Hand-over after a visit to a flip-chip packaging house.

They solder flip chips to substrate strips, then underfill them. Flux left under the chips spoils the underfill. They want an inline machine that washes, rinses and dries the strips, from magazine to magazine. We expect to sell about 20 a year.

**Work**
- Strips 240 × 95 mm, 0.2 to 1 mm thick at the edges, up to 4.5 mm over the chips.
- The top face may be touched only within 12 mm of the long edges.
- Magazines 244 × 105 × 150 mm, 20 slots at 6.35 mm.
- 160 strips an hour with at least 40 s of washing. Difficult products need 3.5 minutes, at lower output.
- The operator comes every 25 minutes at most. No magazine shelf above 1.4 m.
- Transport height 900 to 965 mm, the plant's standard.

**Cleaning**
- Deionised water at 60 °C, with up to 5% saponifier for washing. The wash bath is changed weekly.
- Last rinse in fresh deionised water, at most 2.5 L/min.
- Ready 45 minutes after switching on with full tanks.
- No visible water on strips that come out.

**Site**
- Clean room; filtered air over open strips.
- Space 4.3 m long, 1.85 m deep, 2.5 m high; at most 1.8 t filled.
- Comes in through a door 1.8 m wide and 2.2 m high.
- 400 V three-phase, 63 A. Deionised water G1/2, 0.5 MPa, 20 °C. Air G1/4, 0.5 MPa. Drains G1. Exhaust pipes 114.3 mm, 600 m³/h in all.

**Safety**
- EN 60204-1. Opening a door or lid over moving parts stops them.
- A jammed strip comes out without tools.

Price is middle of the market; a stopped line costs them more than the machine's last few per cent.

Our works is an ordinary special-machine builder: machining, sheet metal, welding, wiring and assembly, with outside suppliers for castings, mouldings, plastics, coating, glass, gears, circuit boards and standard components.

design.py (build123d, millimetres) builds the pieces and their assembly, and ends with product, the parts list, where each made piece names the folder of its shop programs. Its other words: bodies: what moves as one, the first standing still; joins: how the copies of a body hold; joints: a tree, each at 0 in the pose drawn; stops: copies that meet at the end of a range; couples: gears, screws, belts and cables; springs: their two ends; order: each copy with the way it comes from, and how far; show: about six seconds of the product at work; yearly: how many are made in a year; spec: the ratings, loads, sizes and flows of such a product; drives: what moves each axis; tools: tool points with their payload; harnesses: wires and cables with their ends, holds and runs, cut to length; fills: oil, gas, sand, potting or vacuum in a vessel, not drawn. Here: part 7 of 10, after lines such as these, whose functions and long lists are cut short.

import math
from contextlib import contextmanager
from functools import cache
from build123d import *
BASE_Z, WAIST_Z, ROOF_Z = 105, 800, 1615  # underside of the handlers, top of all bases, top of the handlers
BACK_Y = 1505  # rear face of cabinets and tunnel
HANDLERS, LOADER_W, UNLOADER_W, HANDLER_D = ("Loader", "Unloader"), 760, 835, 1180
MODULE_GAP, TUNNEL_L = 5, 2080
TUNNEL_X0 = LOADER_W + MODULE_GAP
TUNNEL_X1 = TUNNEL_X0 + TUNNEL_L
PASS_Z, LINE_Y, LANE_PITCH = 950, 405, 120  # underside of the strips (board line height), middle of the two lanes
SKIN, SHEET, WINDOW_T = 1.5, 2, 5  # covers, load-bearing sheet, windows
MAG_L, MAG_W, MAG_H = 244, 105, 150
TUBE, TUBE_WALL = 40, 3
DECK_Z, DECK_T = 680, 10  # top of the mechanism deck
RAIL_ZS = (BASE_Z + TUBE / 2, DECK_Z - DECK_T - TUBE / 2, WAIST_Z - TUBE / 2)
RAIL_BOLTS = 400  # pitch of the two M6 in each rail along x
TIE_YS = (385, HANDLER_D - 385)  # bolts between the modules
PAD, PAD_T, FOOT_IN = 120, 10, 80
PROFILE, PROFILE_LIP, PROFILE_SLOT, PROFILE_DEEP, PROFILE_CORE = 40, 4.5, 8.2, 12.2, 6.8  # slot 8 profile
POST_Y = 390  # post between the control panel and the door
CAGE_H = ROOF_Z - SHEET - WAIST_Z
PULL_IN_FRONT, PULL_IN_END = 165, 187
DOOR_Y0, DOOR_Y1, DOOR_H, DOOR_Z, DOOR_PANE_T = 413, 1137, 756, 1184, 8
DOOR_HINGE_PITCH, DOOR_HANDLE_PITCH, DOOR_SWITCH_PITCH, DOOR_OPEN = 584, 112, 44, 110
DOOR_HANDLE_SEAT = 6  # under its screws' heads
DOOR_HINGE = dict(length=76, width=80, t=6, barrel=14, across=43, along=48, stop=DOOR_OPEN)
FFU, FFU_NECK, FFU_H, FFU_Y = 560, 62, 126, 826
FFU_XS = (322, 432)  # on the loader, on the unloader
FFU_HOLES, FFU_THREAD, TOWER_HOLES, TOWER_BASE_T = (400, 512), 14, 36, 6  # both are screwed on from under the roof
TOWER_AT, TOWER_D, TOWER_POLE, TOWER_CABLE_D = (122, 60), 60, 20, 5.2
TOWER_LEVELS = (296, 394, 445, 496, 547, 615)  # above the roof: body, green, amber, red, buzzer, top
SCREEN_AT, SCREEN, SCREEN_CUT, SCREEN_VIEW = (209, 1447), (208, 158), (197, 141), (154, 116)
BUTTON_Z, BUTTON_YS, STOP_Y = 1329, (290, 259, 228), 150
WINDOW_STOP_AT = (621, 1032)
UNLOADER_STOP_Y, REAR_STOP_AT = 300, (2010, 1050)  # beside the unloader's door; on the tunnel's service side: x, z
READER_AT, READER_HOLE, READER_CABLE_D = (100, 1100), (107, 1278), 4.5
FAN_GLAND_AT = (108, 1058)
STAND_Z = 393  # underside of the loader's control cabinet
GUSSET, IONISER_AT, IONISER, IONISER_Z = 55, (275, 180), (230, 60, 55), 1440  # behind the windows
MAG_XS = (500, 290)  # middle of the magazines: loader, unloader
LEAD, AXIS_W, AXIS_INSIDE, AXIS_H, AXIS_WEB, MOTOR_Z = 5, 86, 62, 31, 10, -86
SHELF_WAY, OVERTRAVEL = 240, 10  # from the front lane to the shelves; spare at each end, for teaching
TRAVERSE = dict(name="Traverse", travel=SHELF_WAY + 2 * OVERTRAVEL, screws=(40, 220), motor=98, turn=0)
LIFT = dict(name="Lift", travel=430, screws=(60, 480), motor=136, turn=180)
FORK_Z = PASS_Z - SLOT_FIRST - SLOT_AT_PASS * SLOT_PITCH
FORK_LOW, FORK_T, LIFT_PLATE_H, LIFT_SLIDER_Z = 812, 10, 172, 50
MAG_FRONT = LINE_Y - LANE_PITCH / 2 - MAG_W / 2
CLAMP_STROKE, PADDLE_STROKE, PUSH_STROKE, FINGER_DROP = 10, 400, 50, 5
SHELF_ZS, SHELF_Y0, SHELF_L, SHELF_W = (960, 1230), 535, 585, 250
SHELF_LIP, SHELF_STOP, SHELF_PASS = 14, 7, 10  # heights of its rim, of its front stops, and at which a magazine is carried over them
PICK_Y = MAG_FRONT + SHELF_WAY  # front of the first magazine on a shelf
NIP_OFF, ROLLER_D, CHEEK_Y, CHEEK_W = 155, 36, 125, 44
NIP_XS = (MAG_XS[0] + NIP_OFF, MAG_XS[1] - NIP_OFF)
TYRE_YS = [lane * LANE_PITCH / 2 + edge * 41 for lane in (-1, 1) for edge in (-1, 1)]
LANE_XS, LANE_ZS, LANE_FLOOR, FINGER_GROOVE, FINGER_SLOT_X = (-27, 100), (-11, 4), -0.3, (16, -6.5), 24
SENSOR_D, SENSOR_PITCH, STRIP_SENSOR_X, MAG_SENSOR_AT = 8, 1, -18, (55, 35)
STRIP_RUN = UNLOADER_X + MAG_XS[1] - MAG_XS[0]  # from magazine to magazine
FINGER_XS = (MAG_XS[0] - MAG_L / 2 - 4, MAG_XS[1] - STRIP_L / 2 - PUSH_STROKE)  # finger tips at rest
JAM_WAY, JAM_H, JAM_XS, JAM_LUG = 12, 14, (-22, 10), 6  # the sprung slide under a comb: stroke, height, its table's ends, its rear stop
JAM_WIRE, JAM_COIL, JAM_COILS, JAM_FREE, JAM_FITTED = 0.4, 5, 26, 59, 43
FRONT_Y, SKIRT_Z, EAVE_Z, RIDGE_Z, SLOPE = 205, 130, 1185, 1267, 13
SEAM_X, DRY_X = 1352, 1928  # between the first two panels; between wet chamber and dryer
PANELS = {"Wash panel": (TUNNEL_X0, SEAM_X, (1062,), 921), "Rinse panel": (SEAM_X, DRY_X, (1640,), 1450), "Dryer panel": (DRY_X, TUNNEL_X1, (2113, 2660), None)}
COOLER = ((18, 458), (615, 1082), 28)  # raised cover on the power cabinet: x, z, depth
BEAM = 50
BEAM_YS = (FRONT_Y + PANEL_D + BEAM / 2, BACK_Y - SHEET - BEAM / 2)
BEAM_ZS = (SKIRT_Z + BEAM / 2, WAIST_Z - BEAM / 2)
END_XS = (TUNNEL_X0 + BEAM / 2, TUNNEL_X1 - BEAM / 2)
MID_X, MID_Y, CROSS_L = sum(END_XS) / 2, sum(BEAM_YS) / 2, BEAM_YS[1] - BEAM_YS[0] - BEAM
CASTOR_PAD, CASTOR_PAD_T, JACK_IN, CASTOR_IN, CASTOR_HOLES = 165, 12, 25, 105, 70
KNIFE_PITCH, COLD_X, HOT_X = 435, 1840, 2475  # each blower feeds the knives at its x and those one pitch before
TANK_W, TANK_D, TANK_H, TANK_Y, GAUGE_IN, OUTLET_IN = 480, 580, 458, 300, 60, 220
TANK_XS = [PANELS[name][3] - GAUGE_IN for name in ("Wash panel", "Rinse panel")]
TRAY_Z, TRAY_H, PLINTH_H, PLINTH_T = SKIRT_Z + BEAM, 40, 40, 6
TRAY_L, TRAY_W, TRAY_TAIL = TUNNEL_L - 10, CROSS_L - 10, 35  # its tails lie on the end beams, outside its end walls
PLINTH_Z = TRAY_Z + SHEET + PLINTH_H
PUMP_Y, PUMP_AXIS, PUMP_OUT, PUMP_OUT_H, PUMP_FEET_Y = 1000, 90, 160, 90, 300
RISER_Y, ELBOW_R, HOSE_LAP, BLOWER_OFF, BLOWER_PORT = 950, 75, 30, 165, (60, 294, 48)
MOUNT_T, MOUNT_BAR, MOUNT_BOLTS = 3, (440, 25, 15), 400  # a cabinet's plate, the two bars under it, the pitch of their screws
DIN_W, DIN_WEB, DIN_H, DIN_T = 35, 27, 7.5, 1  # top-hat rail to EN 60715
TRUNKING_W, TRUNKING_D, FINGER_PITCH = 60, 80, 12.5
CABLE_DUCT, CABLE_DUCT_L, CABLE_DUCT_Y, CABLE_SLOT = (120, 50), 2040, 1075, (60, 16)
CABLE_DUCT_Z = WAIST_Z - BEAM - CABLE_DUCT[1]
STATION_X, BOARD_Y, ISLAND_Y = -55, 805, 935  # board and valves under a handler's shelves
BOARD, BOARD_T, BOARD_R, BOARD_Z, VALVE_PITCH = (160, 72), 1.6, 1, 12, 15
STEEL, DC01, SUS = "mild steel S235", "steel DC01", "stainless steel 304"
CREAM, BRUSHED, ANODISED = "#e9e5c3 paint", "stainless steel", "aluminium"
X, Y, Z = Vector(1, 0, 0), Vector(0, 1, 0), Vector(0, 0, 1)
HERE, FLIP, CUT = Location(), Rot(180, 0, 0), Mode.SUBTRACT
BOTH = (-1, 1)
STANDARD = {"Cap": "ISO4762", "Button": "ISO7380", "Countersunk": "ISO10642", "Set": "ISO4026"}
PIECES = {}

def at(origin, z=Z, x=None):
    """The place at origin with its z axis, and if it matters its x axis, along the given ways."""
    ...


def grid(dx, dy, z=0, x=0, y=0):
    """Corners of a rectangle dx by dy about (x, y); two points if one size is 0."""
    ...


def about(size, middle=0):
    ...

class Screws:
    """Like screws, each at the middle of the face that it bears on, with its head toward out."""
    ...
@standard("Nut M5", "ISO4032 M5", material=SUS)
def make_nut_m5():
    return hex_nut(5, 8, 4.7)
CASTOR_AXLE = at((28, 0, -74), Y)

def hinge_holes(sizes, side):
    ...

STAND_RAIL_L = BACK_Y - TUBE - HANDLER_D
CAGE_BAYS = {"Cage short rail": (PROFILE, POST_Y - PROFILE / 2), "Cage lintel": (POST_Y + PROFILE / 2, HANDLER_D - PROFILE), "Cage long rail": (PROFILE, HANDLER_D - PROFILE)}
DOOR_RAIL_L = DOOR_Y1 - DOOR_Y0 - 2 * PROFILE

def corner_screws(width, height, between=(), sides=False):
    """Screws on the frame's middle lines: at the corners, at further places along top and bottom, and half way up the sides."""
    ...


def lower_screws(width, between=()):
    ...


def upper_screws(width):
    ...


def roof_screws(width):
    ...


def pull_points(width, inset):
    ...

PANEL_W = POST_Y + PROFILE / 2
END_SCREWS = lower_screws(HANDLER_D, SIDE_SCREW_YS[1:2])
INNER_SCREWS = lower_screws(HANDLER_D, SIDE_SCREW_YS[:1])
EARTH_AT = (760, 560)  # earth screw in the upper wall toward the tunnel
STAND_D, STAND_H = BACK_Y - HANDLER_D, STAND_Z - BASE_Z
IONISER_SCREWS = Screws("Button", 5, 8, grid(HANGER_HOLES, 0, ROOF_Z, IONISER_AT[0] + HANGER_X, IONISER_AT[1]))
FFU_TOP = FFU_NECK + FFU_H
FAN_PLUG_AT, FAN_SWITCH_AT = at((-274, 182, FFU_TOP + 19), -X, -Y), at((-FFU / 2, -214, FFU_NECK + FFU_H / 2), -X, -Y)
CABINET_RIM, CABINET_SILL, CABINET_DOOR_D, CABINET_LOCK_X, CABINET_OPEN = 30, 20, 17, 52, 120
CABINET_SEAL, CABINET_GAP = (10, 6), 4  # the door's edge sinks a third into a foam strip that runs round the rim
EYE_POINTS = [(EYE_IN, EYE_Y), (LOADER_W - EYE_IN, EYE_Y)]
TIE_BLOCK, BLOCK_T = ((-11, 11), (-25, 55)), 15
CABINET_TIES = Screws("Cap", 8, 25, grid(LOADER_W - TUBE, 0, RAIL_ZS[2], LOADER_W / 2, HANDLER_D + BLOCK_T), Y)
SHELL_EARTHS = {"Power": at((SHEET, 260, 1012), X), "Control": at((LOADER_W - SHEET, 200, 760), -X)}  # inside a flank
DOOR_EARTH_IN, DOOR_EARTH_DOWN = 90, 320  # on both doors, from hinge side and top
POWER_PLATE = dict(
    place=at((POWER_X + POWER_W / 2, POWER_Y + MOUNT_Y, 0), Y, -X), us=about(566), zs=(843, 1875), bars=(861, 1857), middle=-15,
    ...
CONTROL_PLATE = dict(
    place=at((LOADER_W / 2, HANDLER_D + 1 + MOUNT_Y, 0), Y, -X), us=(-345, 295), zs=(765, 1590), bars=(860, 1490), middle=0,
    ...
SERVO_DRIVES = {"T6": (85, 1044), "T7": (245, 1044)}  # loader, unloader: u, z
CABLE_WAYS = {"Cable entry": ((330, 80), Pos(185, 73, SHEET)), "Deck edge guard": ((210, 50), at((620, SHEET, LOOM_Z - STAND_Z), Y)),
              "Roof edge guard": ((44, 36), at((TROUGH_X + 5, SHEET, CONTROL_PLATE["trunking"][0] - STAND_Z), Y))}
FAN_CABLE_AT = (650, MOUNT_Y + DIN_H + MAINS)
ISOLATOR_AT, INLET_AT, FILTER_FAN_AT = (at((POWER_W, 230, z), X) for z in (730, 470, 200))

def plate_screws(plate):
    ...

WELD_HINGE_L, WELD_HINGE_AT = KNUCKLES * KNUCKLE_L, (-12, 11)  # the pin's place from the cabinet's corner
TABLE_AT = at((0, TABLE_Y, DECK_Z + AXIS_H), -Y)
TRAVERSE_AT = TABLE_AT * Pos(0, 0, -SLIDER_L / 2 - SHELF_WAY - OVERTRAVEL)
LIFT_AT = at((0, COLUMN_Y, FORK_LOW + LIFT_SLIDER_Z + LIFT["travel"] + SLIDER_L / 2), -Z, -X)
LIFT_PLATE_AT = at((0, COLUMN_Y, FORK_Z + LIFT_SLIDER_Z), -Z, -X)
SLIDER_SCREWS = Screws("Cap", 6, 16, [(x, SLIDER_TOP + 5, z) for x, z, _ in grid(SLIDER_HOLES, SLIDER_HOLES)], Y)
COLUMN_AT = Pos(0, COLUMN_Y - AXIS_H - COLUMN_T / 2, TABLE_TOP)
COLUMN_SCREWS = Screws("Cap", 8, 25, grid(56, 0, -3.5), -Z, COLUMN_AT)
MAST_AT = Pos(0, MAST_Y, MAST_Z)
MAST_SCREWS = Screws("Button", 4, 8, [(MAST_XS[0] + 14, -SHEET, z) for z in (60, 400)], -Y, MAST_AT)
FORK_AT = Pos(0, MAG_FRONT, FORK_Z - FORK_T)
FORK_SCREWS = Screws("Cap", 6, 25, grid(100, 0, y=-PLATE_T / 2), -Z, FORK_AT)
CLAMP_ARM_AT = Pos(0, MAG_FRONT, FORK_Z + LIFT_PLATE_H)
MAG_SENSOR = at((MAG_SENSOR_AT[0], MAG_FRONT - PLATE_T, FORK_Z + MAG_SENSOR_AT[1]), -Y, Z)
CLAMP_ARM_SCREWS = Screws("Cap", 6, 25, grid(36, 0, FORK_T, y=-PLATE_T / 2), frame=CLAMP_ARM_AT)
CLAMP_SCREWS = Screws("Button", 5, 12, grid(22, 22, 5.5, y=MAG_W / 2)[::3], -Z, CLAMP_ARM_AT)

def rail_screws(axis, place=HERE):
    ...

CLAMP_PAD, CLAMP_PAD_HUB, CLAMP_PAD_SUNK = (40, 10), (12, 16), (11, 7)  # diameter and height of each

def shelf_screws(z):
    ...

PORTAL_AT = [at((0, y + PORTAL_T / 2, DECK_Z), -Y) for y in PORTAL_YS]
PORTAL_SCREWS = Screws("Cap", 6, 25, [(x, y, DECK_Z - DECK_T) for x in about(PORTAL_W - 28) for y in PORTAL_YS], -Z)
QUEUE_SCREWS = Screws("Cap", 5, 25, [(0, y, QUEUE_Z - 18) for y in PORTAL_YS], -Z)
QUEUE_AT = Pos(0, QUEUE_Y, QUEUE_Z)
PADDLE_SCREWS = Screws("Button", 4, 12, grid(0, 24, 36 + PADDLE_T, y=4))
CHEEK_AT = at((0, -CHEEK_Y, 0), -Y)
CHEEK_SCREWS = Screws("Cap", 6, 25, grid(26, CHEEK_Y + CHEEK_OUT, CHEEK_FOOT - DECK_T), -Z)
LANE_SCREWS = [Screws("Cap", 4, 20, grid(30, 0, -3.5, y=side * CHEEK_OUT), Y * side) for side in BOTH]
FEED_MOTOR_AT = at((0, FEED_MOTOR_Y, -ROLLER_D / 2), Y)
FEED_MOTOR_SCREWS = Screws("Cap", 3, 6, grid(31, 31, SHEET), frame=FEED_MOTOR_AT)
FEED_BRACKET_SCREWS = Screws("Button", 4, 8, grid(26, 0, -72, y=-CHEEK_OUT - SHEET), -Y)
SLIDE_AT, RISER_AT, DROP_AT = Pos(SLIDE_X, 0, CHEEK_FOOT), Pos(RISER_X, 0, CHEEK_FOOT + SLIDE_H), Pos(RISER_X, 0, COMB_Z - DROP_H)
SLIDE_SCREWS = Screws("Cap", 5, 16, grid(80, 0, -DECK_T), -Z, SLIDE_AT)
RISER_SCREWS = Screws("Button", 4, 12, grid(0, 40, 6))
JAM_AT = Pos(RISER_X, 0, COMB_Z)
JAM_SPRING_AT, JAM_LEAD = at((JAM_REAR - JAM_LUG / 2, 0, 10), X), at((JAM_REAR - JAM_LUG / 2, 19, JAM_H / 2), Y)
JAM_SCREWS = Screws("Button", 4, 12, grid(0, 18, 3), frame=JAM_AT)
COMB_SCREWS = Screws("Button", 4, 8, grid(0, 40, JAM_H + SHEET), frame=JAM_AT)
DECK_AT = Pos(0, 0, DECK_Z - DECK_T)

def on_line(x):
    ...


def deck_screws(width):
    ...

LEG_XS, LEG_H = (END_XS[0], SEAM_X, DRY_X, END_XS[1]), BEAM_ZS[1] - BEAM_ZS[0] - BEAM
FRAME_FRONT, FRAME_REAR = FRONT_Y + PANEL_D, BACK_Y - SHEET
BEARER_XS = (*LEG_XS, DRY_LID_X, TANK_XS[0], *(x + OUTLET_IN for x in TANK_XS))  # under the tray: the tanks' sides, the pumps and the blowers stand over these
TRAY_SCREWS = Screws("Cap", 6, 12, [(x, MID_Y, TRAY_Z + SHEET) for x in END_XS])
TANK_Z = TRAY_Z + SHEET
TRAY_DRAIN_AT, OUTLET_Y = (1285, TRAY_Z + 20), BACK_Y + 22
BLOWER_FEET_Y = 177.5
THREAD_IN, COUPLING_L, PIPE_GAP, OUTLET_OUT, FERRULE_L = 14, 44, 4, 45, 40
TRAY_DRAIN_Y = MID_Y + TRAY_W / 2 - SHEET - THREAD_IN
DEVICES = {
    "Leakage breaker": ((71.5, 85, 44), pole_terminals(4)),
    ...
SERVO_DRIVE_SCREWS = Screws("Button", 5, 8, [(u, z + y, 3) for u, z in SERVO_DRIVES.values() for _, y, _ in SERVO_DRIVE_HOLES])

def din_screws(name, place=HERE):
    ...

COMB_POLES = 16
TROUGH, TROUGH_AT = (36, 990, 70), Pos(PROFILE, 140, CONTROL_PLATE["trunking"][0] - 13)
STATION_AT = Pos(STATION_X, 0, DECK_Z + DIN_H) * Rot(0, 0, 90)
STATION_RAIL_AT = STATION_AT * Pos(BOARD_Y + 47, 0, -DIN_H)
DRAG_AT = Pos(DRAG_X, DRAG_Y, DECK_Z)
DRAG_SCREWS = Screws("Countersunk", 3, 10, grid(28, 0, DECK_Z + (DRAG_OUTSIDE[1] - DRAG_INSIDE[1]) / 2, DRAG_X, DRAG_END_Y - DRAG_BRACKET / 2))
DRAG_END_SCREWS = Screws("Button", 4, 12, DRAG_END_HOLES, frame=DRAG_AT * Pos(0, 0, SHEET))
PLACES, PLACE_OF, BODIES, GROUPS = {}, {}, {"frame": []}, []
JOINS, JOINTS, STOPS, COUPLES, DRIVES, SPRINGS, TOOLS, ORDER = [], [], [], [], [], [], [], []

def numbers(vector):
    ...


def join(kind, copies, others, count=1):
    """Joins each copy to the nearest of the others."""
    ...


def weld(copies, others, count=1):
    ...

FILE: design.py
class Bench:
    """Puts pieces on one body, step by step. Places and moves are given in its frame; a piece's moves lead from its place outward."""

    def __init__(self, frame=HERE, body="frame", steps=ORDER):
        self.frame, self.body, self.steps = frame, body, steps

    def at(self, place):
        return Bench(self.frame * place, self.body, self.steps)

    def on(self, body):
        return Bench(self.frame, body, self.steps)

    def point(self, p=(0, 0, 0)):
        return numbers((self.frame * Pos(Vector(p))).position)

    def way(self, v):
        return numbers((self.frame * Pos(v)).position - self.frame.position)

    def lay(self, name, places=HERE):
        copies = []
        for place in [places] if isinstance(places, Location) else places:
            PLACES.setdefault(name, []).append(self.frame * place)
            copies.append(f"{name}-{len(PLACES[name])}")
            PLACE_OF[copies[-1]] = PLACES[name][-1]
        BODIES.setdefault(self.body, []).extend(copies)
        return copies

    def step(self, copies, *moves, **more):
        if len(moves) > 1:
            more["path"] = [self.way(move) for move in moves]
        elif moves:
            more.update({"from": self.way(moves[0].normalized()), "travel": round(moves[0].length, 1)})
        self.steps.append({"put": copies, **more})
        return copies

    def put(self, name, places=HERE, *moves, **more):
        return self.step(self.lay(name, places), *moves, **more)

    def screw(self, screws, *onward):
        PIECES[screws.name] = {"bought": f"{STANDARD[screws.kind]} M{screws.m}x{screws.length}", "material": SUS, "finish": BRUSHED}
        return self.put(screws.name, screws.seats, screws.seats[0].z_axis.direction * (screws.length + 3), *onward)

    @contextmanager
    def group(self, name, *moves, **more):
        """What is put inside is built aside, and then put as one."""
        steps = []
        yield Bench(self.frame, self.body, steps)
        GROUPS.append(name)
        name = f"{name} {GROUPS.count(name)}"
        self.steps.append({"group": name, "steps": steps})
        self.step(["@" + name], *moves, **more)

    def joint(self, kind, name, axis, span=None, **more):
        """A joint through this frame's origin that carries the body of its name."""
        JOINTS.append({"name": name, "type": kind, "on": self.body, "moves": name, "at": self.point(), "axis": self.way(axis), **({"range": list(span)} if span else {}), **more})


def stop(joint, value, between):
    STOPS.append({"joint": joint, "at": value, "between": between})


def drive(joint, by, rated, peak, speed, brake=False):
    DRIVES.append({"joint": joint, "by": by, "rated": rated, "peak": peak, "speed": speed, "brake": brake})


def cylinder(bench, joint, fixed, moving, way, stroke, newtons, *moves, lands=False):
    """An air cylinder at 0.5 MPa, or a solenoid, that ends its own stroke. lands: at 0 it bears on the work instead."""
    pair = bench.step(bench.lay(fixed) + bench.on(joint).lay(moving), *moves)
    bench.joint("slide", joint, way, (0, stroke))
    for end in (0, stroke)[lands:]:
        stop(joint, end, pair[::-1])
    drive(joint, pair, newtons, newtons, 100)
    return pair


def fit_lock(bench, name, insert="Lock knob"):
    """A quarter-turn lock without its cam; the frame's z looks out, its y to the keeper."""
    housing = bench.lay("Lock housing")
    bench.step(housing + bench.on(name).lay(insert), Z * 30)
    bench.put("Lock nut", Pos(0, 0, -SKIN) * FLIP, Z * -30)
    bench.joint("hinge", name, Z, (0, 90), holds_by=[BODIES[name][0], *housing])


def fit_cam(bench, name, *onward):
    bench.on(name).put("Lock cam", Pos(0, 0, -26), Z * -12, X * 60, *onward)
    bench.on(name).screw(Screws("Button", 4, 8, [(0, 0, -26)], -Z), X * 60, *onward)


def fit_cover(bench, name, t, points, side=1, length=8, pulls=()):
    """A flat cover on the frame's z = 0; side: which of its faces looks out."""
    out, face = Z * side, max(side, 0) * t
    cover = bench.put(name, HERE, out * 60)
    bench.screw(Screws("Button", 5, length, [(x, y, face) for x, y in points], out))
    if pulls:
        join("snap", bench.put("Recessed pull", [at((x, y, face), out) for x, y in pulls], out * 30), cover)
    return cover


def corners(xs, ys, z):
    """Four places, each with its x and y pointing along the sides."""
    return [Pos(xs[i], ys[j], z) * Rot(0, 0, 90 * k) for k, (i, j) in enumerate(((0, 0), (1, 0), (1, 1), (0, 1)))]


# ================================================================ assembly of a handler
def side_rails(width, y, zs):
    return [at((x, y, z), Y * side, -X * side) for x, side in ((TUBE / 2, 1), (width - TUBE / 2, -1)) for z in zs]


def fit_base(bench, title, width, depth, inward):
    half, rail = TUBE / 2, f"{title} base rail"
    places = corners((half, width - half), (half, HANDLER_D - half), (BASE_Z + WAIST_Z) / 2)
    if depth > HANDLER_D:
        legs = bench.step(bench.lay("Base leg", places[:2]) + bench.lay("Cabinet leg", [places[2], places[3] * Rot(0, 0, 90) * Rot(180, 0, 0)]))
    else:
        legs = bench.put("Base leg", places)
    sides = weld(bench.put("Base side rail", side_rails(width, HANDLER_D / 2, RAIL_ZS), X * 50), legs, 2)
    weld(bench.put(rail, [at((width / 2, y, z), X) for y in (half, HANDLER_D - half) for z in RAIL_ZS], Y * -50), legs, 2)
    weld(bench.put(rail, at((width / 2, HANDLER_D / 2, RAIL_ZS[1]), X), Z * 200), sides, 2)
    weld(bench.put("Tie boss", [at((width / 2 * (1 + inward), y, RAIL_ZS[2]), X * inward) for y in TIE_YS], X * inward * 30), sides)
    if depth > HANDLER_D:  # the stand for the control cabinet
        weld(bench.put("Tie boss", [at((x, HANDLER_D - TUBE_WALL - MODULE_GAP, RAIL_ZS[2]), Y) for x in (half, width - half)], Z * 50), legs)  # inside their open heads
        zs = (RAIL_ZS[0], STAND_Z - half)
        rear = bench.lay("Stand leg", corners((half, width - half), (half, depth - half), sum(zs) / 2)[2:])
        weld(bench.put("Stand rail", side_rails(width, HANDLER_D + STAND_RAIL_L / 2, zs), Y * 50), legs + rear, 2)
        bench.step(rear, Y * 50)
        weld(bench.put(rail, [at((width / 2, depth - half, z), X) for z in zs], Y * 50), rear, 2)
        legs = legs[:2] + rear
    pads = corners((0, width), (0, depth), 0)
    weld(bench.put("Foot pad", [pad * Pos(0, 0, BASE_Z - PAD_T) for pad in pads], Z * -20), legs)
    for pad in pads:
        with bench.at(pad * Pos(FOOT_IN, FOOT_IN)).group("foot", Z * -60) as foot:
            foot.step(foot.lay("Foot stud") + foot.lay("Foot base"))
            foot.put("Nut M16", Pos(0, 0, BASE_Z - PAD_T) * FLIP, Z * 80)


def fit_actuator(bench, joint, axis, place, slider_at, span, rated, brake, **more):
    """A screw actuator and its table; the joint counts toward the motor."""
    name, spindle, unit, table = axis["name"], joint + " screw", bench.at(place), bench.on(joint).at(slider_at)
    rail, screw, slider = unit.lay(f"{name} rail"), unit.on(spindle).lay(f"{name} screw"), table.lay(f"{name} slider")
    motor = unit.lay(f"{name} motor", Pos(0, 0, MOTOR_Z) * Rot(0, 0, axis["turn"]))
    unit.step(rail + screw + slider + motor, Y * 100)
    unit.screw(rail_screws(axis))
    bench.at(slider_at).joint("slide", joint, -Z, span, **more)
    unit.joint("hinge", spindle, Z)
    for end in span:
        stop(joint, end, slider + rail)
    COUPLES.append({"follows": spindle, "drive": joint, "ratio": 360 / LEAD, "between": screw + slider, "unit": True})
    drive(joint, motor + screw, rated, 3 * rated, 250, brake)


LIFT_SPAN = (FORK_LOW - FORK_Z, FORK_LOW - FORK_Z + LIFT["travel"])
OVER_SHELF = SHELF_ZS[1] + SHELF_PASS - FORK_Z  # lift at which a magazine passes over the upper shelf
STRIP_CLEAR = {"strip": STRIP_RUN / 2}


def fit_elevator(bench, name):
    traverse, lift, clamp = (f"{name} {axis}" for axis in ("traverse", "lift", "clamp"))
    # The whole traverse is free over either shelf, the way between the lanes at any height
    fit_actuator(bench, traverse, TRAVERSE, TRAVERSE_AT, TABLE_AT, (-OVERTRAVEL, SHELF_WAY + OVERTRAVEL), 700, False, after={**STRIP_CLEAR, lift: OVER_SHELF})
    with bench.on(traverse).group("column", Z * 100) as column:
        column.put("Lift column", COLUMN_AT)
        column.put("Traverse table", TABLE_AT, Z * -20)
        column.screw(COLUMN_SCREWS)
        fit_actuator(column, lift, LIFT, LIFT_AT, LIFT_PLATE_AT, LIFT_SPAN, 1400, True, after=STRIP_CLEAR)
        carrier = column.on(lift)
        with carrier.group("fork", Y * 30) as unit:
            unit.put("Lift table", LIFT_PLATE_AT)
            fork = unit.put("Fork", FORK_AT, Z * -20)
            unit.screw(FORK_SCREWS)
            unit.put("Magazine sensor", MAG_SENSOR, Y * -20)
        carrier.at(LIFT_PLATE_AT).screw(SLIDER_SCREWS)
        with carrier.group("magazine clamp", Y * 30) as arm:
            arm.put("Clamp arm", CLAMP_ARM_AT)
            cylinder(arm.at(CLAMP_ARM_AT * Pos(0, MAG_W / 2, FORK_T)), clamp, "Clamp cylinder", "Clamp rod", Z, CLAMP_STROKE, 150, Z * 30, lands=True)
            arm.screw(CLAMP_SCREWS)
            pad = arm.on(clamp).at(Pos(0, MAG_FRONT + MAG_W / 2, FORK_Z + MAG_H))
            foot = pad.put("Clamp pad", HERE, Z * -20)
            pad.screw(Screws("Cap", 6, 16, [(0, 0, CLAMP_PAD_SUNK[1])], -Z))
        carrier.screw(CLAMP_ARM_SCREWS)
    bench.on(traverse).at(TABLE_AT).screw(SLIDER_SCREWS)
    TOOLS.append({"on": fork[0], "at": bench.point((0, MAG_FRONT + MAG_W / 2, FORK_Z)), "payload_kg": 3})
    magazine = join("rests", bench.on(lift).put("Magazine", Pos(0, MAG_FRONT, FORK_Z), Y * 120), fork)
    stop(clamp, 0, foot + magazine)  # over an empty fork the rod runs on through its reserve


def fit_shelves(bench, name):
    paddle = f"{name} paddle"
    bench.put("Shelf portal", PORTAL_AT, Z * 150)
    bench.screw(PORTAL_SCREWS)
    queue = bench.at(QUEUE_AT)
    cylinder(queue, paddle, "Queue cylinder", "Queue carrier", Y, PADDLE_STROKE, 100, Z * 15, Y * 600)
    bench.screw(QUEUE_SCREWS)
    queue.on(paddle).put("Queue paddle", HERE, Z * 30)
    queue.on(paddle).screw(PADDLE_SCREWS)
    shelves = []
    for z in SHELF_ZS:
        shelves += bench.put("Shelf", Pos(0, SHELF_Y0, z), Y * 650)
        bench.screw(shelf_screws(z), Z * 70, Y * 40, X * -400)
    join("rests", bench.put("Magazine", Pos(0, PICK_Y, SHELF_ZS[0]), Z * 20), shelves[:1])


def fit_rollers(bench, name, end):
    """A pinch roller unit, whose lanes reach toward the tunnel."""
    feed, pinch = f"{name} roller", f"{name} pinch roller"
    moves = [X * 110, Z * 350] if end else [Z * 350]  # in the unloader the lanes slide under the pusher's fingers
    with bench.group("rollers", *moves) as unit:
        unit.put("Lane plate", Rot(0, 0, 180 * end))
        unit.at(Rot(0, 0, 180 * end)).put("Strip sensor", [at(p, -Z, Y) for p in grid(0, LANE_PITCH, LANE_ZS[0], STRIP_SENSOR_X)], Z * -10)
        spindles = []
        for joint, piece, side in ((feed, "Feed roller", -1), (pinch, "Pinch roller", 1)):
            axle = unit.at(at((0, 0, side * ROLLER_D / 2), Y))
            axle.joint("hinge", joint, Z)
            with axle.group("roller", Y * -40 * side) as part:
                spindles += part.on(joint).put(piece)
                if joint == pinch:
                    tyres = join("press", part.on(joint).put("Roller tyre", [Pos(0, 0, y) for y in TYRE_YS], Z * 260), spindles[-1:])
                for way in (HERE, FLIP):
                    seat = part.at(way * Pos(0, 0, CHEEK_Y))
                    ring = seat.lay("Bearing outer ring")
                    seat.step(join("press", seat.on(joint).lay("Bearing inner ring"), spindles[-1:]) + ring, Z * 30)
        for turn, side, screws in zip((0, 180), BOTH, LANE_SCREWS):
            unit.put("Roller cheek", Rot(0, 0, turn) * CHEEK_AT, Y * 30 * side)
            unit.screw(screws)
        hub = unit.on(feed).at(FEED_MOTOR_AT * Pos(0, 0, 25))
        hub.put("Feed coupling", HERE, Z * -20)
        with unit.group("feed motor", Y * -30) as part:
            motor = part.step(part.lay("Feed motor", FEED_MOTOR_AT) + part.on(feed).lay("Feed motor shaft", FEED_MOTOR_AT))
            part.put("Feed motor bracket", HERE, Y * 30)
            part.screw(FEED_MOTOR_SCREWS)
        unit.screw(FEED_BRACKET_SCREWS)
        hub.screw(Screws("Set", 4, 6, [(0, -8, -7), (0, -9.5, 7)], -Y))
    bench.screw(CHEEK_SCREWS)
    COUPLES.append({"follows": pinch, "drive": feed, "between": [tyres[0], spindles[0]], "friction": True})
    drive(feed, motor, 0.4, 0.55, round(math.degrees(200 / (ROLLER_D / 2))))


def fit_pusher(bench, title, drops):
    """drops: its fingers sink under the passing strip."""
    push, fingers, jam = (f"{title.lower()} {axis}" for axis in ("pusher", "fingers", "jam slide"))
    with bench.group("pusher", Z * 150) as unit:
        cylinder(unit.at(SLIDE_AT), push, "Pusher cylinder", "Pusher table", X, PUSH_STROKE, 55)
        comb = unit.on(push)
        comb.put(f"{title} riser", RISER_AT, Z * 20)
        comb.at(RISER_AT).screw(RISER_SCREWS)
        if drops:
            cylinder(comb.at(DROP_AT), fingers, "Finger cylinder", "Finger rod", -Z, FINGER_DROP, 55, Z * 20)
            comb.at(DROP_AT).screw(RISER_SCREWS)
            comb = unit.on(fingers)
        slide = comb.at(JAM_AT)
        pair = slide.step(slide.on(jam).lay("Jam table") + slide.lay("Jam slide"), Z * 20)
        comb.screw(JAM_SCREWS)
        spring, = slide.put("Jam spring", JAM_SPRING_AT, Z * 20)
        slide.joint("slide", jam, -X, (0, JAM_WAY))
        for end in (0, JAM_WAY):
            stop(jam, end, pair)
        seat = slide.at(JAM_SPRING_AT)
        SPRINGS.append({"copy": spring, "from": [comb.body, seat.point()], "to": [jam, seat.point(Z * JAM_FITTED)]})
        unit.on(jam).put("Pusher comb", HERE, Z * 20)
        unit.on(jam).screw(COMB_SCREWS)
    bench.screw(SLIDE_SCREWS)


def slot_nuts(member, length, points):
    """Places for the nuts of those screws whose points lie on the faces of a profile."""
    near = [(member.inverse() * Pos(p)).position for p in points]
    ways = [(p, Vector(p.X, p.Y) / (PROFILE / 2)) for p in near if abs(p.Z) < length / 2]
    return [member * at(p - way * PROFILE_LIP, way, Z) for p, way in ways if abs(way.length - 1) < 0.01]


def fit_nuts(bench, name, members, length, points):
    places = [place for member in members for place in slot_nuts(member, length, points)]
    if places:
        bench.put(name, places, members[0].z_axis.direction * length)


def fit_rail(bench, name, place, length, points, brackets=None):
    """A profile rail with its slot nuts, and the two screws whose heads slide into the uprights. brackets: its side that has corner brackets."""
    with bench.group("rail", Z * (PROFILE + (10 if brackets is None else GUSSET + 5))) as rail:
        rail.put(name, place)
        fit_nuts(rail, "Slot nut", [place], length, points)
        for end in BOTH:
            if brackets is not None:
                rail.at(place).put("Corner bracket", at(brackets * PROFILE / 2 + Z * end * length / 2, brackets, Z * -end), Z * end * GUSSET)
            rail.at(place).screw(Screws("Button", 8, 20, [Z * end * (length / 2 + PROFILE_LIP)], Z * end))


# On the door's side of a handler: z looks out, y runs back, x is upright.
HINGE_Y, STILE_Y = (DOOR_Y1 + HANDLER_D - PROFILE) / 2, DOOR_Y0 + PROFILE / 2
DOOR_HINGES = [Pos(x, HINGE_Y) for x in about(DOOR_HINGE_PITCH)]
LEAF_SCREWS = [Screws("Button", 5, 16, [(hinge * Pos(p)).position for hinge in DOOR_HINGES for p in hinge_holes(DOOR_HINGE, side)]) for side in BOTH]
HANDLE_SCREWS = Screws("Cap", 5, 16, grid(DOOR_HANDLE_PITCH, 0, DOOR_HANDLE_SEAT, y=STILE_Y))
DOOR_BUFFER_SCREWS = Screws("Cap", 5, 16, grid(DOOR_H - PROFILE, 0, 8, y=(DOOR_Y0 + DOOR_Y1) / 2))
DOOR_SWITCH_AT = Pos(0, POST_Y, -PROFILE) * Rot(0, 180, 0)
DOOR_SWITCH_SCREWS = Screws("Button", 5, 16, grid(DOOR_SWITCH_PITCH, 0, 6), frame=DOOR_SWITCH_AT)


def under(screws, t, frame):
    """Where the screws leave the piece of thickness t that they hold."""
    return [(frame * seat * Pos(0, 0, -t)).position for seat in screws.seats]


def hinge_bar_points(side):
    return [(side * Pos(0, y)).position for y in about(DOOR_HINGE["across"], HINGE_Y)]


def fit_cage(bench, title, width, door_x, side, points):
    """points: where the covers' screws enter it."""
    half = PROFILE / 2
    xs, ys, zs = (half, width - half), (half, HANDLER_D - half), about(CAGE_H - PROFILE, WAIST_Z + CAGE_H / 2)
    posts = [Pos(x, y, sum(zs) / 2) for x, y in [(x, y) for x in xs for y in ys] + [(door_x, POST_Y)]]
    for z, inward in zip(zs, (Y, -Y)):
        for y, brackets in zip(ys, (inward, None)):
            fit_rail(bench, f"{title} cage rail", at((width / 2, y, z), X), width - 2 * PROFILE, points, brackets)
        for name, (y0, y1) in CAGE_BAYS.items():
            if z == zs[1] or name != "Cage lintel":
                fit_rail(bench, name, at((width - door_x if name == "Cage long rail" else door_x, (y0 + y1) / 2, z), Y), y1 - y0, points)
        if z == zs[0]:
            bench.screw(Screws("Cap", 6, 50, [(x, y, WAIST_Z + PROFILE - PROFILE_DEEP) for x in about(RAIL_BOLTS, width / 2) for y in ys]))
            bench.put("Cage post", posts, Z * (PROFILE + GUSSET + 5))
    fit_nuts(bench, "Cover nut bar", posts, CAGE_H, [p + Z * (zs[1] - zs[0]) / 2 for p in points if abs(p.Z - zs[0]) < 1])
    fit_nuts(bench, "Hinge nut bar", posts, CAGE_H, hinge_bar_points(side))
    fit_nuts(bench, "Short nut bar", posts, CAGE_H, [(side * DOOR_SWITCH_AT).position])


def fit_door(bench, joint, door_x, side):
    middle, out = (DOOR_Y0 + DOOR_Y1) / 2, side.z_axis.direction
    points = under(DOOR_BUFFER_SCREWS, 8, side)
    stiles = [Pos(door_x, y, DOOR_Z) for y in about(DOOR_RAIL_L + PROFILE, middle)]
    sill, head = (at((door_x, middle, z), Y) for z in about(DOOR_H - PROFILE, DOOR_Z))
    switch = bench.put("Door switch", side * DOOR_SWITCH_AT, out * -20)
    bench.at(side).screw(DOOR_SWITCH_SCREWS)
    with bench.on(joint).group("door", out * 60) as door:
        fit_rail(door, "Door rail", sill, DOOR_RAIL_L, points)
        uprights = door.put("Door stile", stiles, Z * 50)
        door.put("Door pane", at((door_x - 4, middle, DOOR_Z - DOOR_H / 2 + PROFILE - PROFILE_DEEP), X), Z * DOOR_H)
        fit_rail(door, "Door rail", head, DOOR_RAIL_L, points)
        fit_nuts(door, "Short nut bar", stiles, DOOR_H, [(side * Pos(0, STILE_Y)).position])
        fit_nuts(door, "Hinge nut bar", stiles, DOOR_H, hinge_bar_points(side))
        magnet = join("glue", door.put("Door magnet", side * Pos(0, STILE_Y, PROFILE_LIP - PROFILE) * Rot(0, 180, 0), Z * DOOR_H), uprights)
        face = door.at(side)
        face.put("Door handle", Pos(0, STILE_Y), Z * 20)
        face.screw(HANDLE_SCREWS)
        face.put("Door buffer", [seat * Pos(0, 0, -8) * Rot(0, 0, -90) for seat in DOOR_BUFFER_SCREWS.seats], Z * 20)
        face.screw(DOOR_BUFFER_SCREWS)
    face = bench.at(side)
    for hinge in DOOR_HINGES:
        leaves = face.step(face.on(joint).lay("Door hinge moving leaf", hinge) + face.lay("Door hinge fixed leaf", hinge), Z * 20)
    face.on(joint).screw(LEAF_SCREWS[0])
    face.screw(LEAF_SCREWS[1])
    face.at(Pos(0, HINGE_Y, DOOR_HINGE["barrel"] / 2)).joint("hinge", joint, -X, (0, DOOR_OPEN), holds_by="hand")  # shut, the switch's magnet holds it
    stop(joint, 0, magnet + switch)
    stop(joint, DOOR_OPEN, [uprights[1], leaves[1]])


def fit_stop_button(bench, front, back, collar):
    """An emergency stop through a wall that reaches from z = -back to 0, on a collar that is front thick."""
    bench.put(collar, HERE, Z * 20)
    bench.step([copy for name in ("Stop body", "Stop head") for copy in bench.lay(name, Pos(0, 0, front))], Z * 60)
    bench.put("Stop nut", Pos(0, 0, -back) * FLIP, Z * -85)


def fit_service_stop(bench, t):
    bench.step(bench.lay("Service stop") + bench.lay("Stop head"), Z * 60)
    bench.put("Stop nut", Pos(0, 0, -t) * FLIP, Z * -60)


def fit_operator_panel(bench):
    def facing(x, y, z):
        return at((x, y, z), -X, -Y)

    with bench.group("operator panel", X * -70) as unit:
        panel = unit.put("Operator panel", at((-SKIN, 0, WAIST_Z), X))
        plate = weld(unit.put("Control plate", at((0, *SCREEN_AT), X), X * 20), panel)
        screen = unit.at(facing(0, *SCREEN_AT))
        housing = join("clamp", screen.lay("Screen housing"), plate)
        screen.step(housing + join("glue", screen.lay("Screen glass", Pos(0, 0, 6)), housing), Z * 50)
        for name, y in zip(("Start button", "Reset button", "Halt button"), BUTTON_YS):
            join("clamp", unit.put(name, facing(0, y, BUTTON_Z), X * -50), plate)
        fit_stop_button(unit.at(facing(0, STOP_Y, BUTTON_Z)), 2, SKIN, "Stop guard")
        join("snap", unit.put("Reader grommet", facing(-SKIN, *READER_HOLE), X * -10), panel)
        seat = unit.at(facing(-SKIN, *READER_AT))
        cradle = seat.put("Reader cradle", HERE, Z * 20)
        seat.screw(Screws("Button", 5, 12, grid(0, 50, 5)))
        seat.put("Nut M5", [at(p, -Z) for p in grid(0, 50, -SKIN)], Z * -10)
        join("rests", seat.put("Code reader", HERE, Y * 30, Z * 100), cradle)
    bench.at(at((-SKIN, 0, WAIST_Z), X)).screw(Screws("Button", 5, 12, [(x, y, 0) for x, y in upper_screws(PANEL_W)], -Z))


def fit_tower(bench):
    tiers = bench.lay("Tower pole")
    for name, z in zip(("Tower green lens", "Tower amber lens", "Tower red lens", "Tower buzzer"), TOWER_LEVELS[1:]):
        tiers += bench.lay(name, Pos(0, 0, z))
    bench.step(tiers, Z * 20)
    bench.screw(Screws("Button", 4, 8, grid(TOWER_HOLES, 0, -SHEET), -Z))


def fit_fan(bench, title, extra, place):
    joint = f"{title.lower()} fan"
    motor = bench.lay(f"{title} fan housing") + bench.on(joint).lay("Fan impeller")
    bench.step(bench.lay("Fan filter") + bench.lay("Fan gasket", Pos(0, 0, FFU_NECK - 4)) + motor + bench.lay(extra, place), Z * 30)
    bench.screw(Screws("Button", 5, 12, grid(*FFU_HOLES, -SHEET), -Z))
    bench.at(Pos(0, 0, FFU_TOP - 50)).joint("hinge", joint, Z)
    drive(joint, motor, 0.3, 0.5, 1400 * 6)


def fit_roof(bench, end, place, points):
    """A roof is fitted out on the bench, and lowered onto its cage."""
    title = HANDLERS[end]
    with bench.group("roof", Z * (ROOF_Z - IONISER_Z + 25)) as unit:
        unit.put(f"{title} roof", place)
        fit_fan(unit.at(Pos(FFU_XS[end], FFU_Y, ROOF_Z)), title, *(("Fan switch", FAN_SWITCH_AT), ("Fan plug", FAN_PLUG_AT))[end])
        if end:
            unit.put("Fan gland", Pos(*FAN_GLAND_AT, ROOF_Z), Z * 20)
            unit.put("Gland nut", Pos(*FAN_GLAND_AT, ROOF_Z - SHEET) * FLIP, Z * -30)
        else:
            fit_tower(unit.at(Pos(*TOWER_AT, ROOF_Z)))
            unit.put("Ioniser", Pos(*IONISER_AT, ROOF_Z - SHEET), Z * -30)
            unit.screw(IONISER_SCREWS)
    bench.at(place).screw(Screws("Button", 5, 12, [(x, y, SHEET) for x, y in points]))


TAGS, EARTHS = {}, {}  # each device's copy, kind and plate; the screws and nuts that take earth wires


def fit_plate(bench, title, plate):
    """A mounting plate, with its ducts, rails and devices."""
    sheet, middle = bench.put(f"{title} cabinet plate"), plate["middle"]
    for z, row in plate["rows"].items():
        rail = bench.put(f"{title} rail", Pos(middle, z), Z * 20)
        bench.screw(din_screws(f"{title} rail", Pos(middle, z)))
        for tag, name, u in row:
            TAGS[tag] = (*join("snap", bench.put(name, Pos(u, z, DIN_H), Z * 20), rail), name, plate)
    if plate is POWER_PLATE:
        breakers = [TAGS[f"F{k}"][0] for k in range(2, 8)]
        seat = bench.frame.inverse() * PLACE_OF[breakers[0]] * Pos(18 * (COMB_POLES - 3) / 2, DEVICES["Branch breaker"][0][1] / 2)
        join("clamp", breakers, bench.put("Comb busbar", seat, Y * 15))
    else:
        for tag, (u, z) in SERVO_DRIVES.items():
            TAGS[tag] = (*bench.put("Servo drive", Pos(u, z, DIN_H), Z * 20), "Servo drive", plate)
        bench.screw(SERVO_DRIVE_SCREWS)
    ducts = [(f"{title} trunking", Pos(middle, z)) for z in plate["trunking"]]
    for name, place in ducts + [(name, Pos(*point) * Rot(0, 0, 90)) for name, point in plate["risers"].items()]:
        join("glue", bench.put(name, place, Z * (TRUNKING_D + 10)), sheet)


def cabinet_hinge_at(w, d, h):
    return Pos(w, d, h / 2) * Pos(*WELD_HINGE_AT)


def screw_inside(bench, screws, clear, middle):
    """Each comes in by the cabinet's door. clear: the move that takes it over the sill, or past the mounting plate."""
    for screw, point in screws.each():
        bench.screw(screw, clear, X * (middle - point.X), Y * 450)


def fit_cabinet(bench, title, size, bolts, plate):
    (w, d, h), machine = size, bench.frame.inverse()
    middle = bench.frame.position.X + w / 2
    with bench.group("cabinet", Y * (d + 50)) as box:
        floor = box.put(f"{title} cabinet floor")
        shell = weld(box.put(f"{title} cabinet shell", HERE, Z * 20), floor)
        top = weld(box.put(f"{title} cabinet top", Pos(0, 0, h - SHEET), Z * 20), shell)
        weld(box.put("Cabinet hinge fixed half", cabinet_hinge_at(*size), X * 20), shell)
        seat = box.at(machine * plate["place"])
        weld(seat.put("Plate bar", [Pos(sum(plate["us"]) / 2, z, -MOUNT_T) for z in plate["bars"]], Z * d), shell)
        earth = SHELL_EARTHS[title]
        way_in = earth.z_axis.direction * 50, Y * d
        weld(box.put("Earth boss", earth, *way_in), shell)
        EARTHS[title], = box.put("Earth screw", earth * Pos(0, 0, BLOCK_T), *way_in)
        if plate is POWER_PLATE:
            weld(box.put("Vent cover", at((sum(COOLER[0]) / 2, -COOLER[2], sum(COOLER[1]) / 2), Y), Y * -20), shell)
        else:
            ties = [machine * at(seat.position, Y, -X) for seat in CABINET_TIES.seats]
            weld(box.put("Tie block", [tie * Pos(0, 0, -BLOCK_T) for tie in ties], Y * -20), shell)
            for point, side in zip(EYE_POINTS, BOTH):
                weld(box.put("Eye block", Pos(*point, h - SHEET), X * -side * 40, Z * -CABINET_SILL, Y * d), shell + top, 2)
            box.put("Eye bolt", [Pos(x, y, h) for x, y in EYE_POINTS], Z * 30)
        with seat.group("mounting plate", Z * d) as unit:
            fit_plate(unit, title, plate)
        seat.screw(plate_screws(plate))
    screw_inside(bench.at(machine), bolts, Z * (CABINET_SILL + 10), middle)
    if plate is CONTROL_PLATE:
        screw_inside(bench.at(machine), CABINET_TIES, Y * 220, middle)
        join("snap", bench.put("Grommet", Pos(*FAN_CABLE_AT, h), Z * 20), top)
        for name in ("Deck edge guard", "Roof edge guard"):
            join("snap", bench.put(name, CABLE_WAYS[name][1], Y * 20), shell)
        return
    join("snap", bench.put("Cable entry", CABLE_WAYS["Cable entry"][1], Z * 20), floor)
    join("snap", bench.put("Cabinet fan", FILTER_FAN_AT, X * 110), shell)
    bench.put("Inlet gland", INLET_AT, X * 30)
    bench.put("Inlet nut", INLET_AT * Pos(0, 0, -SHEET) * FLIP, X * -50)
    switch = bench.at(ISOLATOR_AT)
    pair = switch.step(switch.on("main switch").lay("Isolator handle") + join("snap", switch.lay("Isolator"), shell), Z * 130)
    switch.joint("hinge", "main switch", Z, (0, 90), holds_by=pair)


def fit_cabinet_door(bench, title, size, fixed):
    """Its cam is hooked behind the rim, its knuckles swing in between those of the fixed leaf, and the pin joins them."""
    (w, d, h), joint, latch = size, f"{title.lower()} door", f"{title.lower()} lock"
    face = d + CABINET_GAP + CABINET_DOOR_D
    lock, hinge = at((CABINET_LOCK_X, face, h / 2), Y, -Z), cabinet_hinge_at(*size)
    join("glue", bench.put(f"{title} seal", at((0, d, 0), -Y), Y * 30), [f"{title} shell-1"])
    swing = {"at": bench.point((CABINET_RIM, d - SHEET, 0)), "axis": bench.way(Z), "angle": 1.9}
    with bench.on(joint).group("cabinet door", X * 16, Y * 40, turn=swing) as leaf:
        door = leaf.put(f"{title} door", at((0, face, 0), -Y))
        moving = weld(leaf.put("Cabinet hinge moving half", hinge, X * 20), door)
        earth = leaf.at(at((w - DOOR_EARTH_IN, face - SKIN, h - DOOR_EARTH_DOWN), -Y))
        weld(earth.put("Earth boss", HERE, Z * 30), door)
        EARTHS[joint], = earth.put("Earth screw", Pos(0, 0, BLOCK_T), Z * 30)
        fit_lock(leaf.at(lock), latch, "Key lock barrel")
        fit_cam(leaf.at(lock), latch)
    join("press", bench.put("Cabinet hinge pin", hinge, Z * (WELD_HINGE_L + 10)), [fixed])
    bench.at(hinge).joint("hinge", joint, -Z, (0, CABINET_OPEN), holds_by="hand", after={latch: 90})
    stop(joint, CABINET_OPEN, [*moving, fixed])


def fit_station(bench, title):
    """Drag chain and mast, and the rail with the handler's board and valves."""
    bench.put("Drag chain", DRAG_AT, X * 15, Z * 130, Y * -350)
    bench.screw(DRAG_SCREWS)
    column = bench.on(f"{title.lower()} traverse")
    column.put("Drag chain bracket", DRAG_AT, Y * 20, Z * 30, Y * -200)
    column.put("Cable mast", MAST_AT, Y * -20)
    column.screw(MAST_SCREWS)
    column.screw(DRAG_END_SCREWS)
    rail = bench.put("Station rail", STATION_RAIL_AT, Z * 20)
    bench.screw(din_screws("Station rail", STATION_RAIL_AT))
    station = bench.at(STATION_AT)
    join("snap", station.put("Valve island", Pos(ISLAND_Y, 0), Z * 20), rail)
    carrier = join("snap", station.put("Board carrier", Pos(BOARD_Y, 0), Z * 20), rail)
    join("snap", station.put("Handler board", Pos(BOARD_Y, 0, BOARD_Z), Z * 20), carrier)

def fit_handler(bench, end):
    """end: 0 the loader, with its door toward -x; 1 the unloader, with its door toward +x."""
    title, width, outward = HANDLERS[end], (LOADER_W, UNLOADER_W)[end], BOTH[end]
    name, door_x = title.lower(), about(width - PROFILE, width / 2)[end]
    fit_base(bench, title, width, (BACK_Y, HANDLER_D)[end], -outward)
    bench.put(f"{title} deck", DECK_AT, Y * -HANDLER_D)
    bench.screw(deck_screws(width))
    EARTHS[title], = bench.put("Earth screw", Pos(width / 2, HANDLER_D - TUBE / 2, DECK_Z), Z * 25)  # bonds deck and base
    fit_pusher(bench.at(on_line(FINGER_XS[end])), title, drops=end)
    fit_rollers(bench.at(on_line(NIP_XS[end])), name, end)
    fit_elevator(bench.at(Pos(MAG_XS[end], 0, 0)), name)
    fit_station(bench.at(Pos(MAG_XS[end], 0, 0)), title)
    fit_shelves(bench.at(Pos(MAG_XS[end], 0, 0)), name)
    if not end:
        strip = bench.at(Pos(MAG_XS[0], MAG_FRONT + MAG_W / 2, PASS_Z))
        strip.on("strip").put("Substrate strip", HERE, X * 400)
        strip.joint("slide", "strip", X, (0, STRIP_RUN), loose=True, after={"unloader fingers": FINGER_DROP})

    side = at((end * width, 0, DOOR_Z), X * outward, Y.cross(X * outward))
    outer, inner = (-SKIN, width)[end], (width, -SKIN)[end]
    # A cover on the cage: place, thickness, screws, the face that looks out
    covers = {f"{title} window": (at((0, 0, WAIST_Z), -Y), WINDOW_T, upper_screws(width)[:(8, 6)[end]], 1),
              "Inner upper cover": (at((inner, 0, WAIST_Z), X), SKIN, upper_screws(HANDLER_D), -outward)}
    if end:
        covers["Blank panel"] = (at((outer, 0, WAIST_Z), X), SKIN, corner_screws(PANEL_W, CAGE_H), outward)
        covers["Unloader rear cover"] = (at((width, HANDLER_D, WAIST_Z), Y, -X), SKIN, corner_screws(width, CAGE_H), 1)
    else:
        covers["Operator panel"] = (at((outer, 0, WAIST_Z), X), SKIN, upper_screws(PANEL_W), outward)
    covers[f"{title} roof"] = (Pos(0, 0, ROOF_Z - SHEET), SHEET, roof_screws(width), 1)
    fit_cage(bench, title, width, door_x, side, [(place * Pos(x, y, t * (face < 0))).position for place, t, screws, face in covers.values() for x, y in screws])
    fit_door(bench, f"{name} door", door_x, side)
    if not end:
        join("glue", bench.put("Cable trough", TROUGH_AT, X * 20, Z * 100), ["Cage lintel-1"])
    for cover, (place, t, screws, face) in covers.items():
        if cover == "Operator panel":
            fit_operator_panel(bench)
        elif cover == f"{title} roof":
            fit_roof(bench, end, place, screws)
        else:
            fit_cover(bench.at(place), cover, t, screws, face, 16 if t == WINDOW_T else 12)
        if cover == "Blank panel":
            fit_service_stop(bench.at(at((width + SKIN, UNLOADER_STOP_Y, BUTTON_Z), X)), SKIN)
        elif cover == "Loader window":
            window = bench.at(at((WINDOW_STOP_AT[0], -WINDOW_T, WINDOW_STOP_AT[1]), -Y))
            window.put("Stop box", Pos(0, 0, -WINDOW_T) * FLIP, Z * -60)
            fit_stop_button(window, 1, WINDOW_T + 2.5, "Stop disc")
        elif cover == "Inner upper cover":
            earth = bench.at(at((inner + SKIN / 2, EARTH_AT[0], WAIST_Z + EARTH_AT[1]), X * -outward))
            earth.put("Cover earth screw", Pos(0, 0, SKIN / 2), Z * 15)
            EARTHS[end], = earth.put("Nut M5", Pos(0, 0, -SKIN / 2) * FLIP * Rot(0, 0, 30), Z * -60)  # a flat faces the earth lug

    for place in [at((0, 0, BASE_Z), -Y), at((width, HANDLER_D, BASE_Z), Y, -X)][:1 + end]:
        fit_cover(bench.at(place), f"{title} front cover", SKIN, lower_screws(width), pulls=pull_points(width, PULL_IN_FRONT))
    fit_cover(bench.at(at((outer, 0, BASE_Z), X)), "End cover", SKIN, END_SCREWS, outward, pulls=pull_points(HANDLER_D, PULL_IN_END))
    fit_cover(bench.at(at((inner, 0, BASE_Z), X)), "Inner lower cover", SKIN, INNER_SCREWS, -outward)
    if not end:
        fit_cover(bench.at(at((outer, HANDLER_D, BASE_Z), X)), "Stand side cover", SKIN, corner_screws(STAND_D, STAND_H), outward)
        fit_cover(bench.at(at((width, BACK_Y, BASE_Z), Y, -X)), "Stand rear cover", SKIN, corner_screws(width, STAND_H))


# ================================================================ assembly of the tunnel
def fit_frame(bench):
    def long_beams(z):
        return bench.lay("Long beam", [at((MID_X, y, z), X) for y in BEAM_YS])

    def across(xs, z):
        return [at((x, MID_Y, z), Y, -X) for x in xs]

    lower = bench.step(long_beams(BEAM_ZS[0]))
    weld(bench.put("Lower cross beam", across(BEARER_XS, BEAM_ZS[0]), Z * 60), lower, 2)
    legs = weld(bench.put("Tunnel leg", [Pos(x, y, sum(BEAM_ZS) / 2) * Rot(0, 0, turn) for y, turn in zip(BEAM_YS, (0, 180)) for x in LEG_XS], Z * 20), lower)
    upper = bench.step(long_beams(BEAM_ZS[1]), Z * 20)
    weld(legs, upper)
    bearers = bench.lay("Upper cross beam", [place * Rot(0, turn, 0) for place, turn in zip(across((*END_XS, DRY_X), BEAM_ZS[1]), (0, 180, 0))])
    weld(bench.step(bearers, Z * 60), upper, 2)
    weld(bench.put("Cable duct", Pos(MID_X, CABLE_DUCT_Y, CABLE_DUCT_Z), Z * -20), bearers, 3)
    weld(bench.put("Frame end sheet", at((TUNNEL_X1, 0, 0), X), X * 20), [legs[-1], bearers[1]], 2)
    weld(bench.put("Drain strip", at((TUNNEL_X0, FRAME_REAR + SKIN, SKIRT_Z), -Y), Y * 20), [lower[1], upper[1]], 2)
    weld(bench.put("Panel ledge", Pos(TUNNEL_X0, FRAME_FRONT, SKIRT_Z), Z * -20), lower[:1])
    weld(bench.put("Lock keeper", [Pos(x, FRAME_FRONT, WAIST_Z - BEAM) for panel in PANELS.values() for x in panel[2]], Z * -20), upper[:1])
    pads = corners((TUNNEL_X0, TUNNEL_X1), (FRAME_FRONT, FRAME_REAR), SKIRT_Z - CASTOR_PAD_T)
    weld(bench.put("Castor pad", pads, Z * -20), lower)
    for k, pad in enumerate(pads, 1):
        castor = bench.at(Pos((pad * Pos(CASTOR_IN, CASTOR_IN)).position) * Rot(0, 0, -90))
        castor.step(castor.lay("Castor fork") + castor.on(f"castor {k}").lay("Castor wheel", CASTOR_AXLE), Z * -25)
        castor.at(CASTOR_AXLE).joint("hinge", f"castor {k}", Z)  # the fork also swivels
        with bench.at(pad * Pos(JACK_IN, JACK_IN)).group("jack", Z * -50) as jack:
            jack.put("Jack foot", Pos(0, 0, CASTOR_PAD_T - SKIRT_Z))
            jack.put("Nut M20", FLIP, Z * 70)


def pump_at(tank_x):
    return Pos(tank_x + OUTLET_IN, PUMP_Y, PLINTH_Z)


BLOWERS = {name: Pos(x, RISER_Y, PLINTH_Z) * Rot(0, 0, turn) * Pos(-BLOWER_PORT[0], -BLOWER_PORT[1] - BLOWER_OFF) for name, x, turn in (("cold blower", COLD_X, 180), ("hot blower", HOT_X, 0))}


def fit_tray(bench):
    with bench.group("leak tray", X * -TUNNEL_L) as unit:
        pan = unit.put("Leak tray", Pos(MID_X, MID_Y, TRAY_Z))
        for side in BOTH:
            weld(unit.put("Tray end", at((MID_X + side * (TRAY_L / 2 - TRAY_TAIL), MID_Y, TRAY_Z), X * side, Y * side), Z * 50), pan)
        weld(unit.put("Pump plinth", [pump_at(x) * Pos(0, PUMP_FEET_Y) for x in TANK_XS], Z * 50), pan)
        weld(unit.put("Blower plinth", [place * Pos(0, BLOWER_FEET_Y) for place in BLOWERS.values()], Z * 50), pan)
        weld(unit.put("Sensor boss", at((TRAY_DRAIN_AT[0], TRAY_DRAIN_Y + THREAD_IN, TRAY_DRAIN_AT[1]), -Y), Z * 50), pan)
    bench.screw(TRAY_SCREWS)
    bench.put("Tray drain", at((TRAY_DRAIN_AT[0], TRAY_DRAIN_Y, TRAY_DRAIN_AT[1]), Y), Y * 80)
    join("rests", bench.put("Leak sensor", Pos(TRAY_DRAIN_AT[0], TRAY_DRAIN_Y - 120, TANK_Z), Z * 60), pan)
    return pan
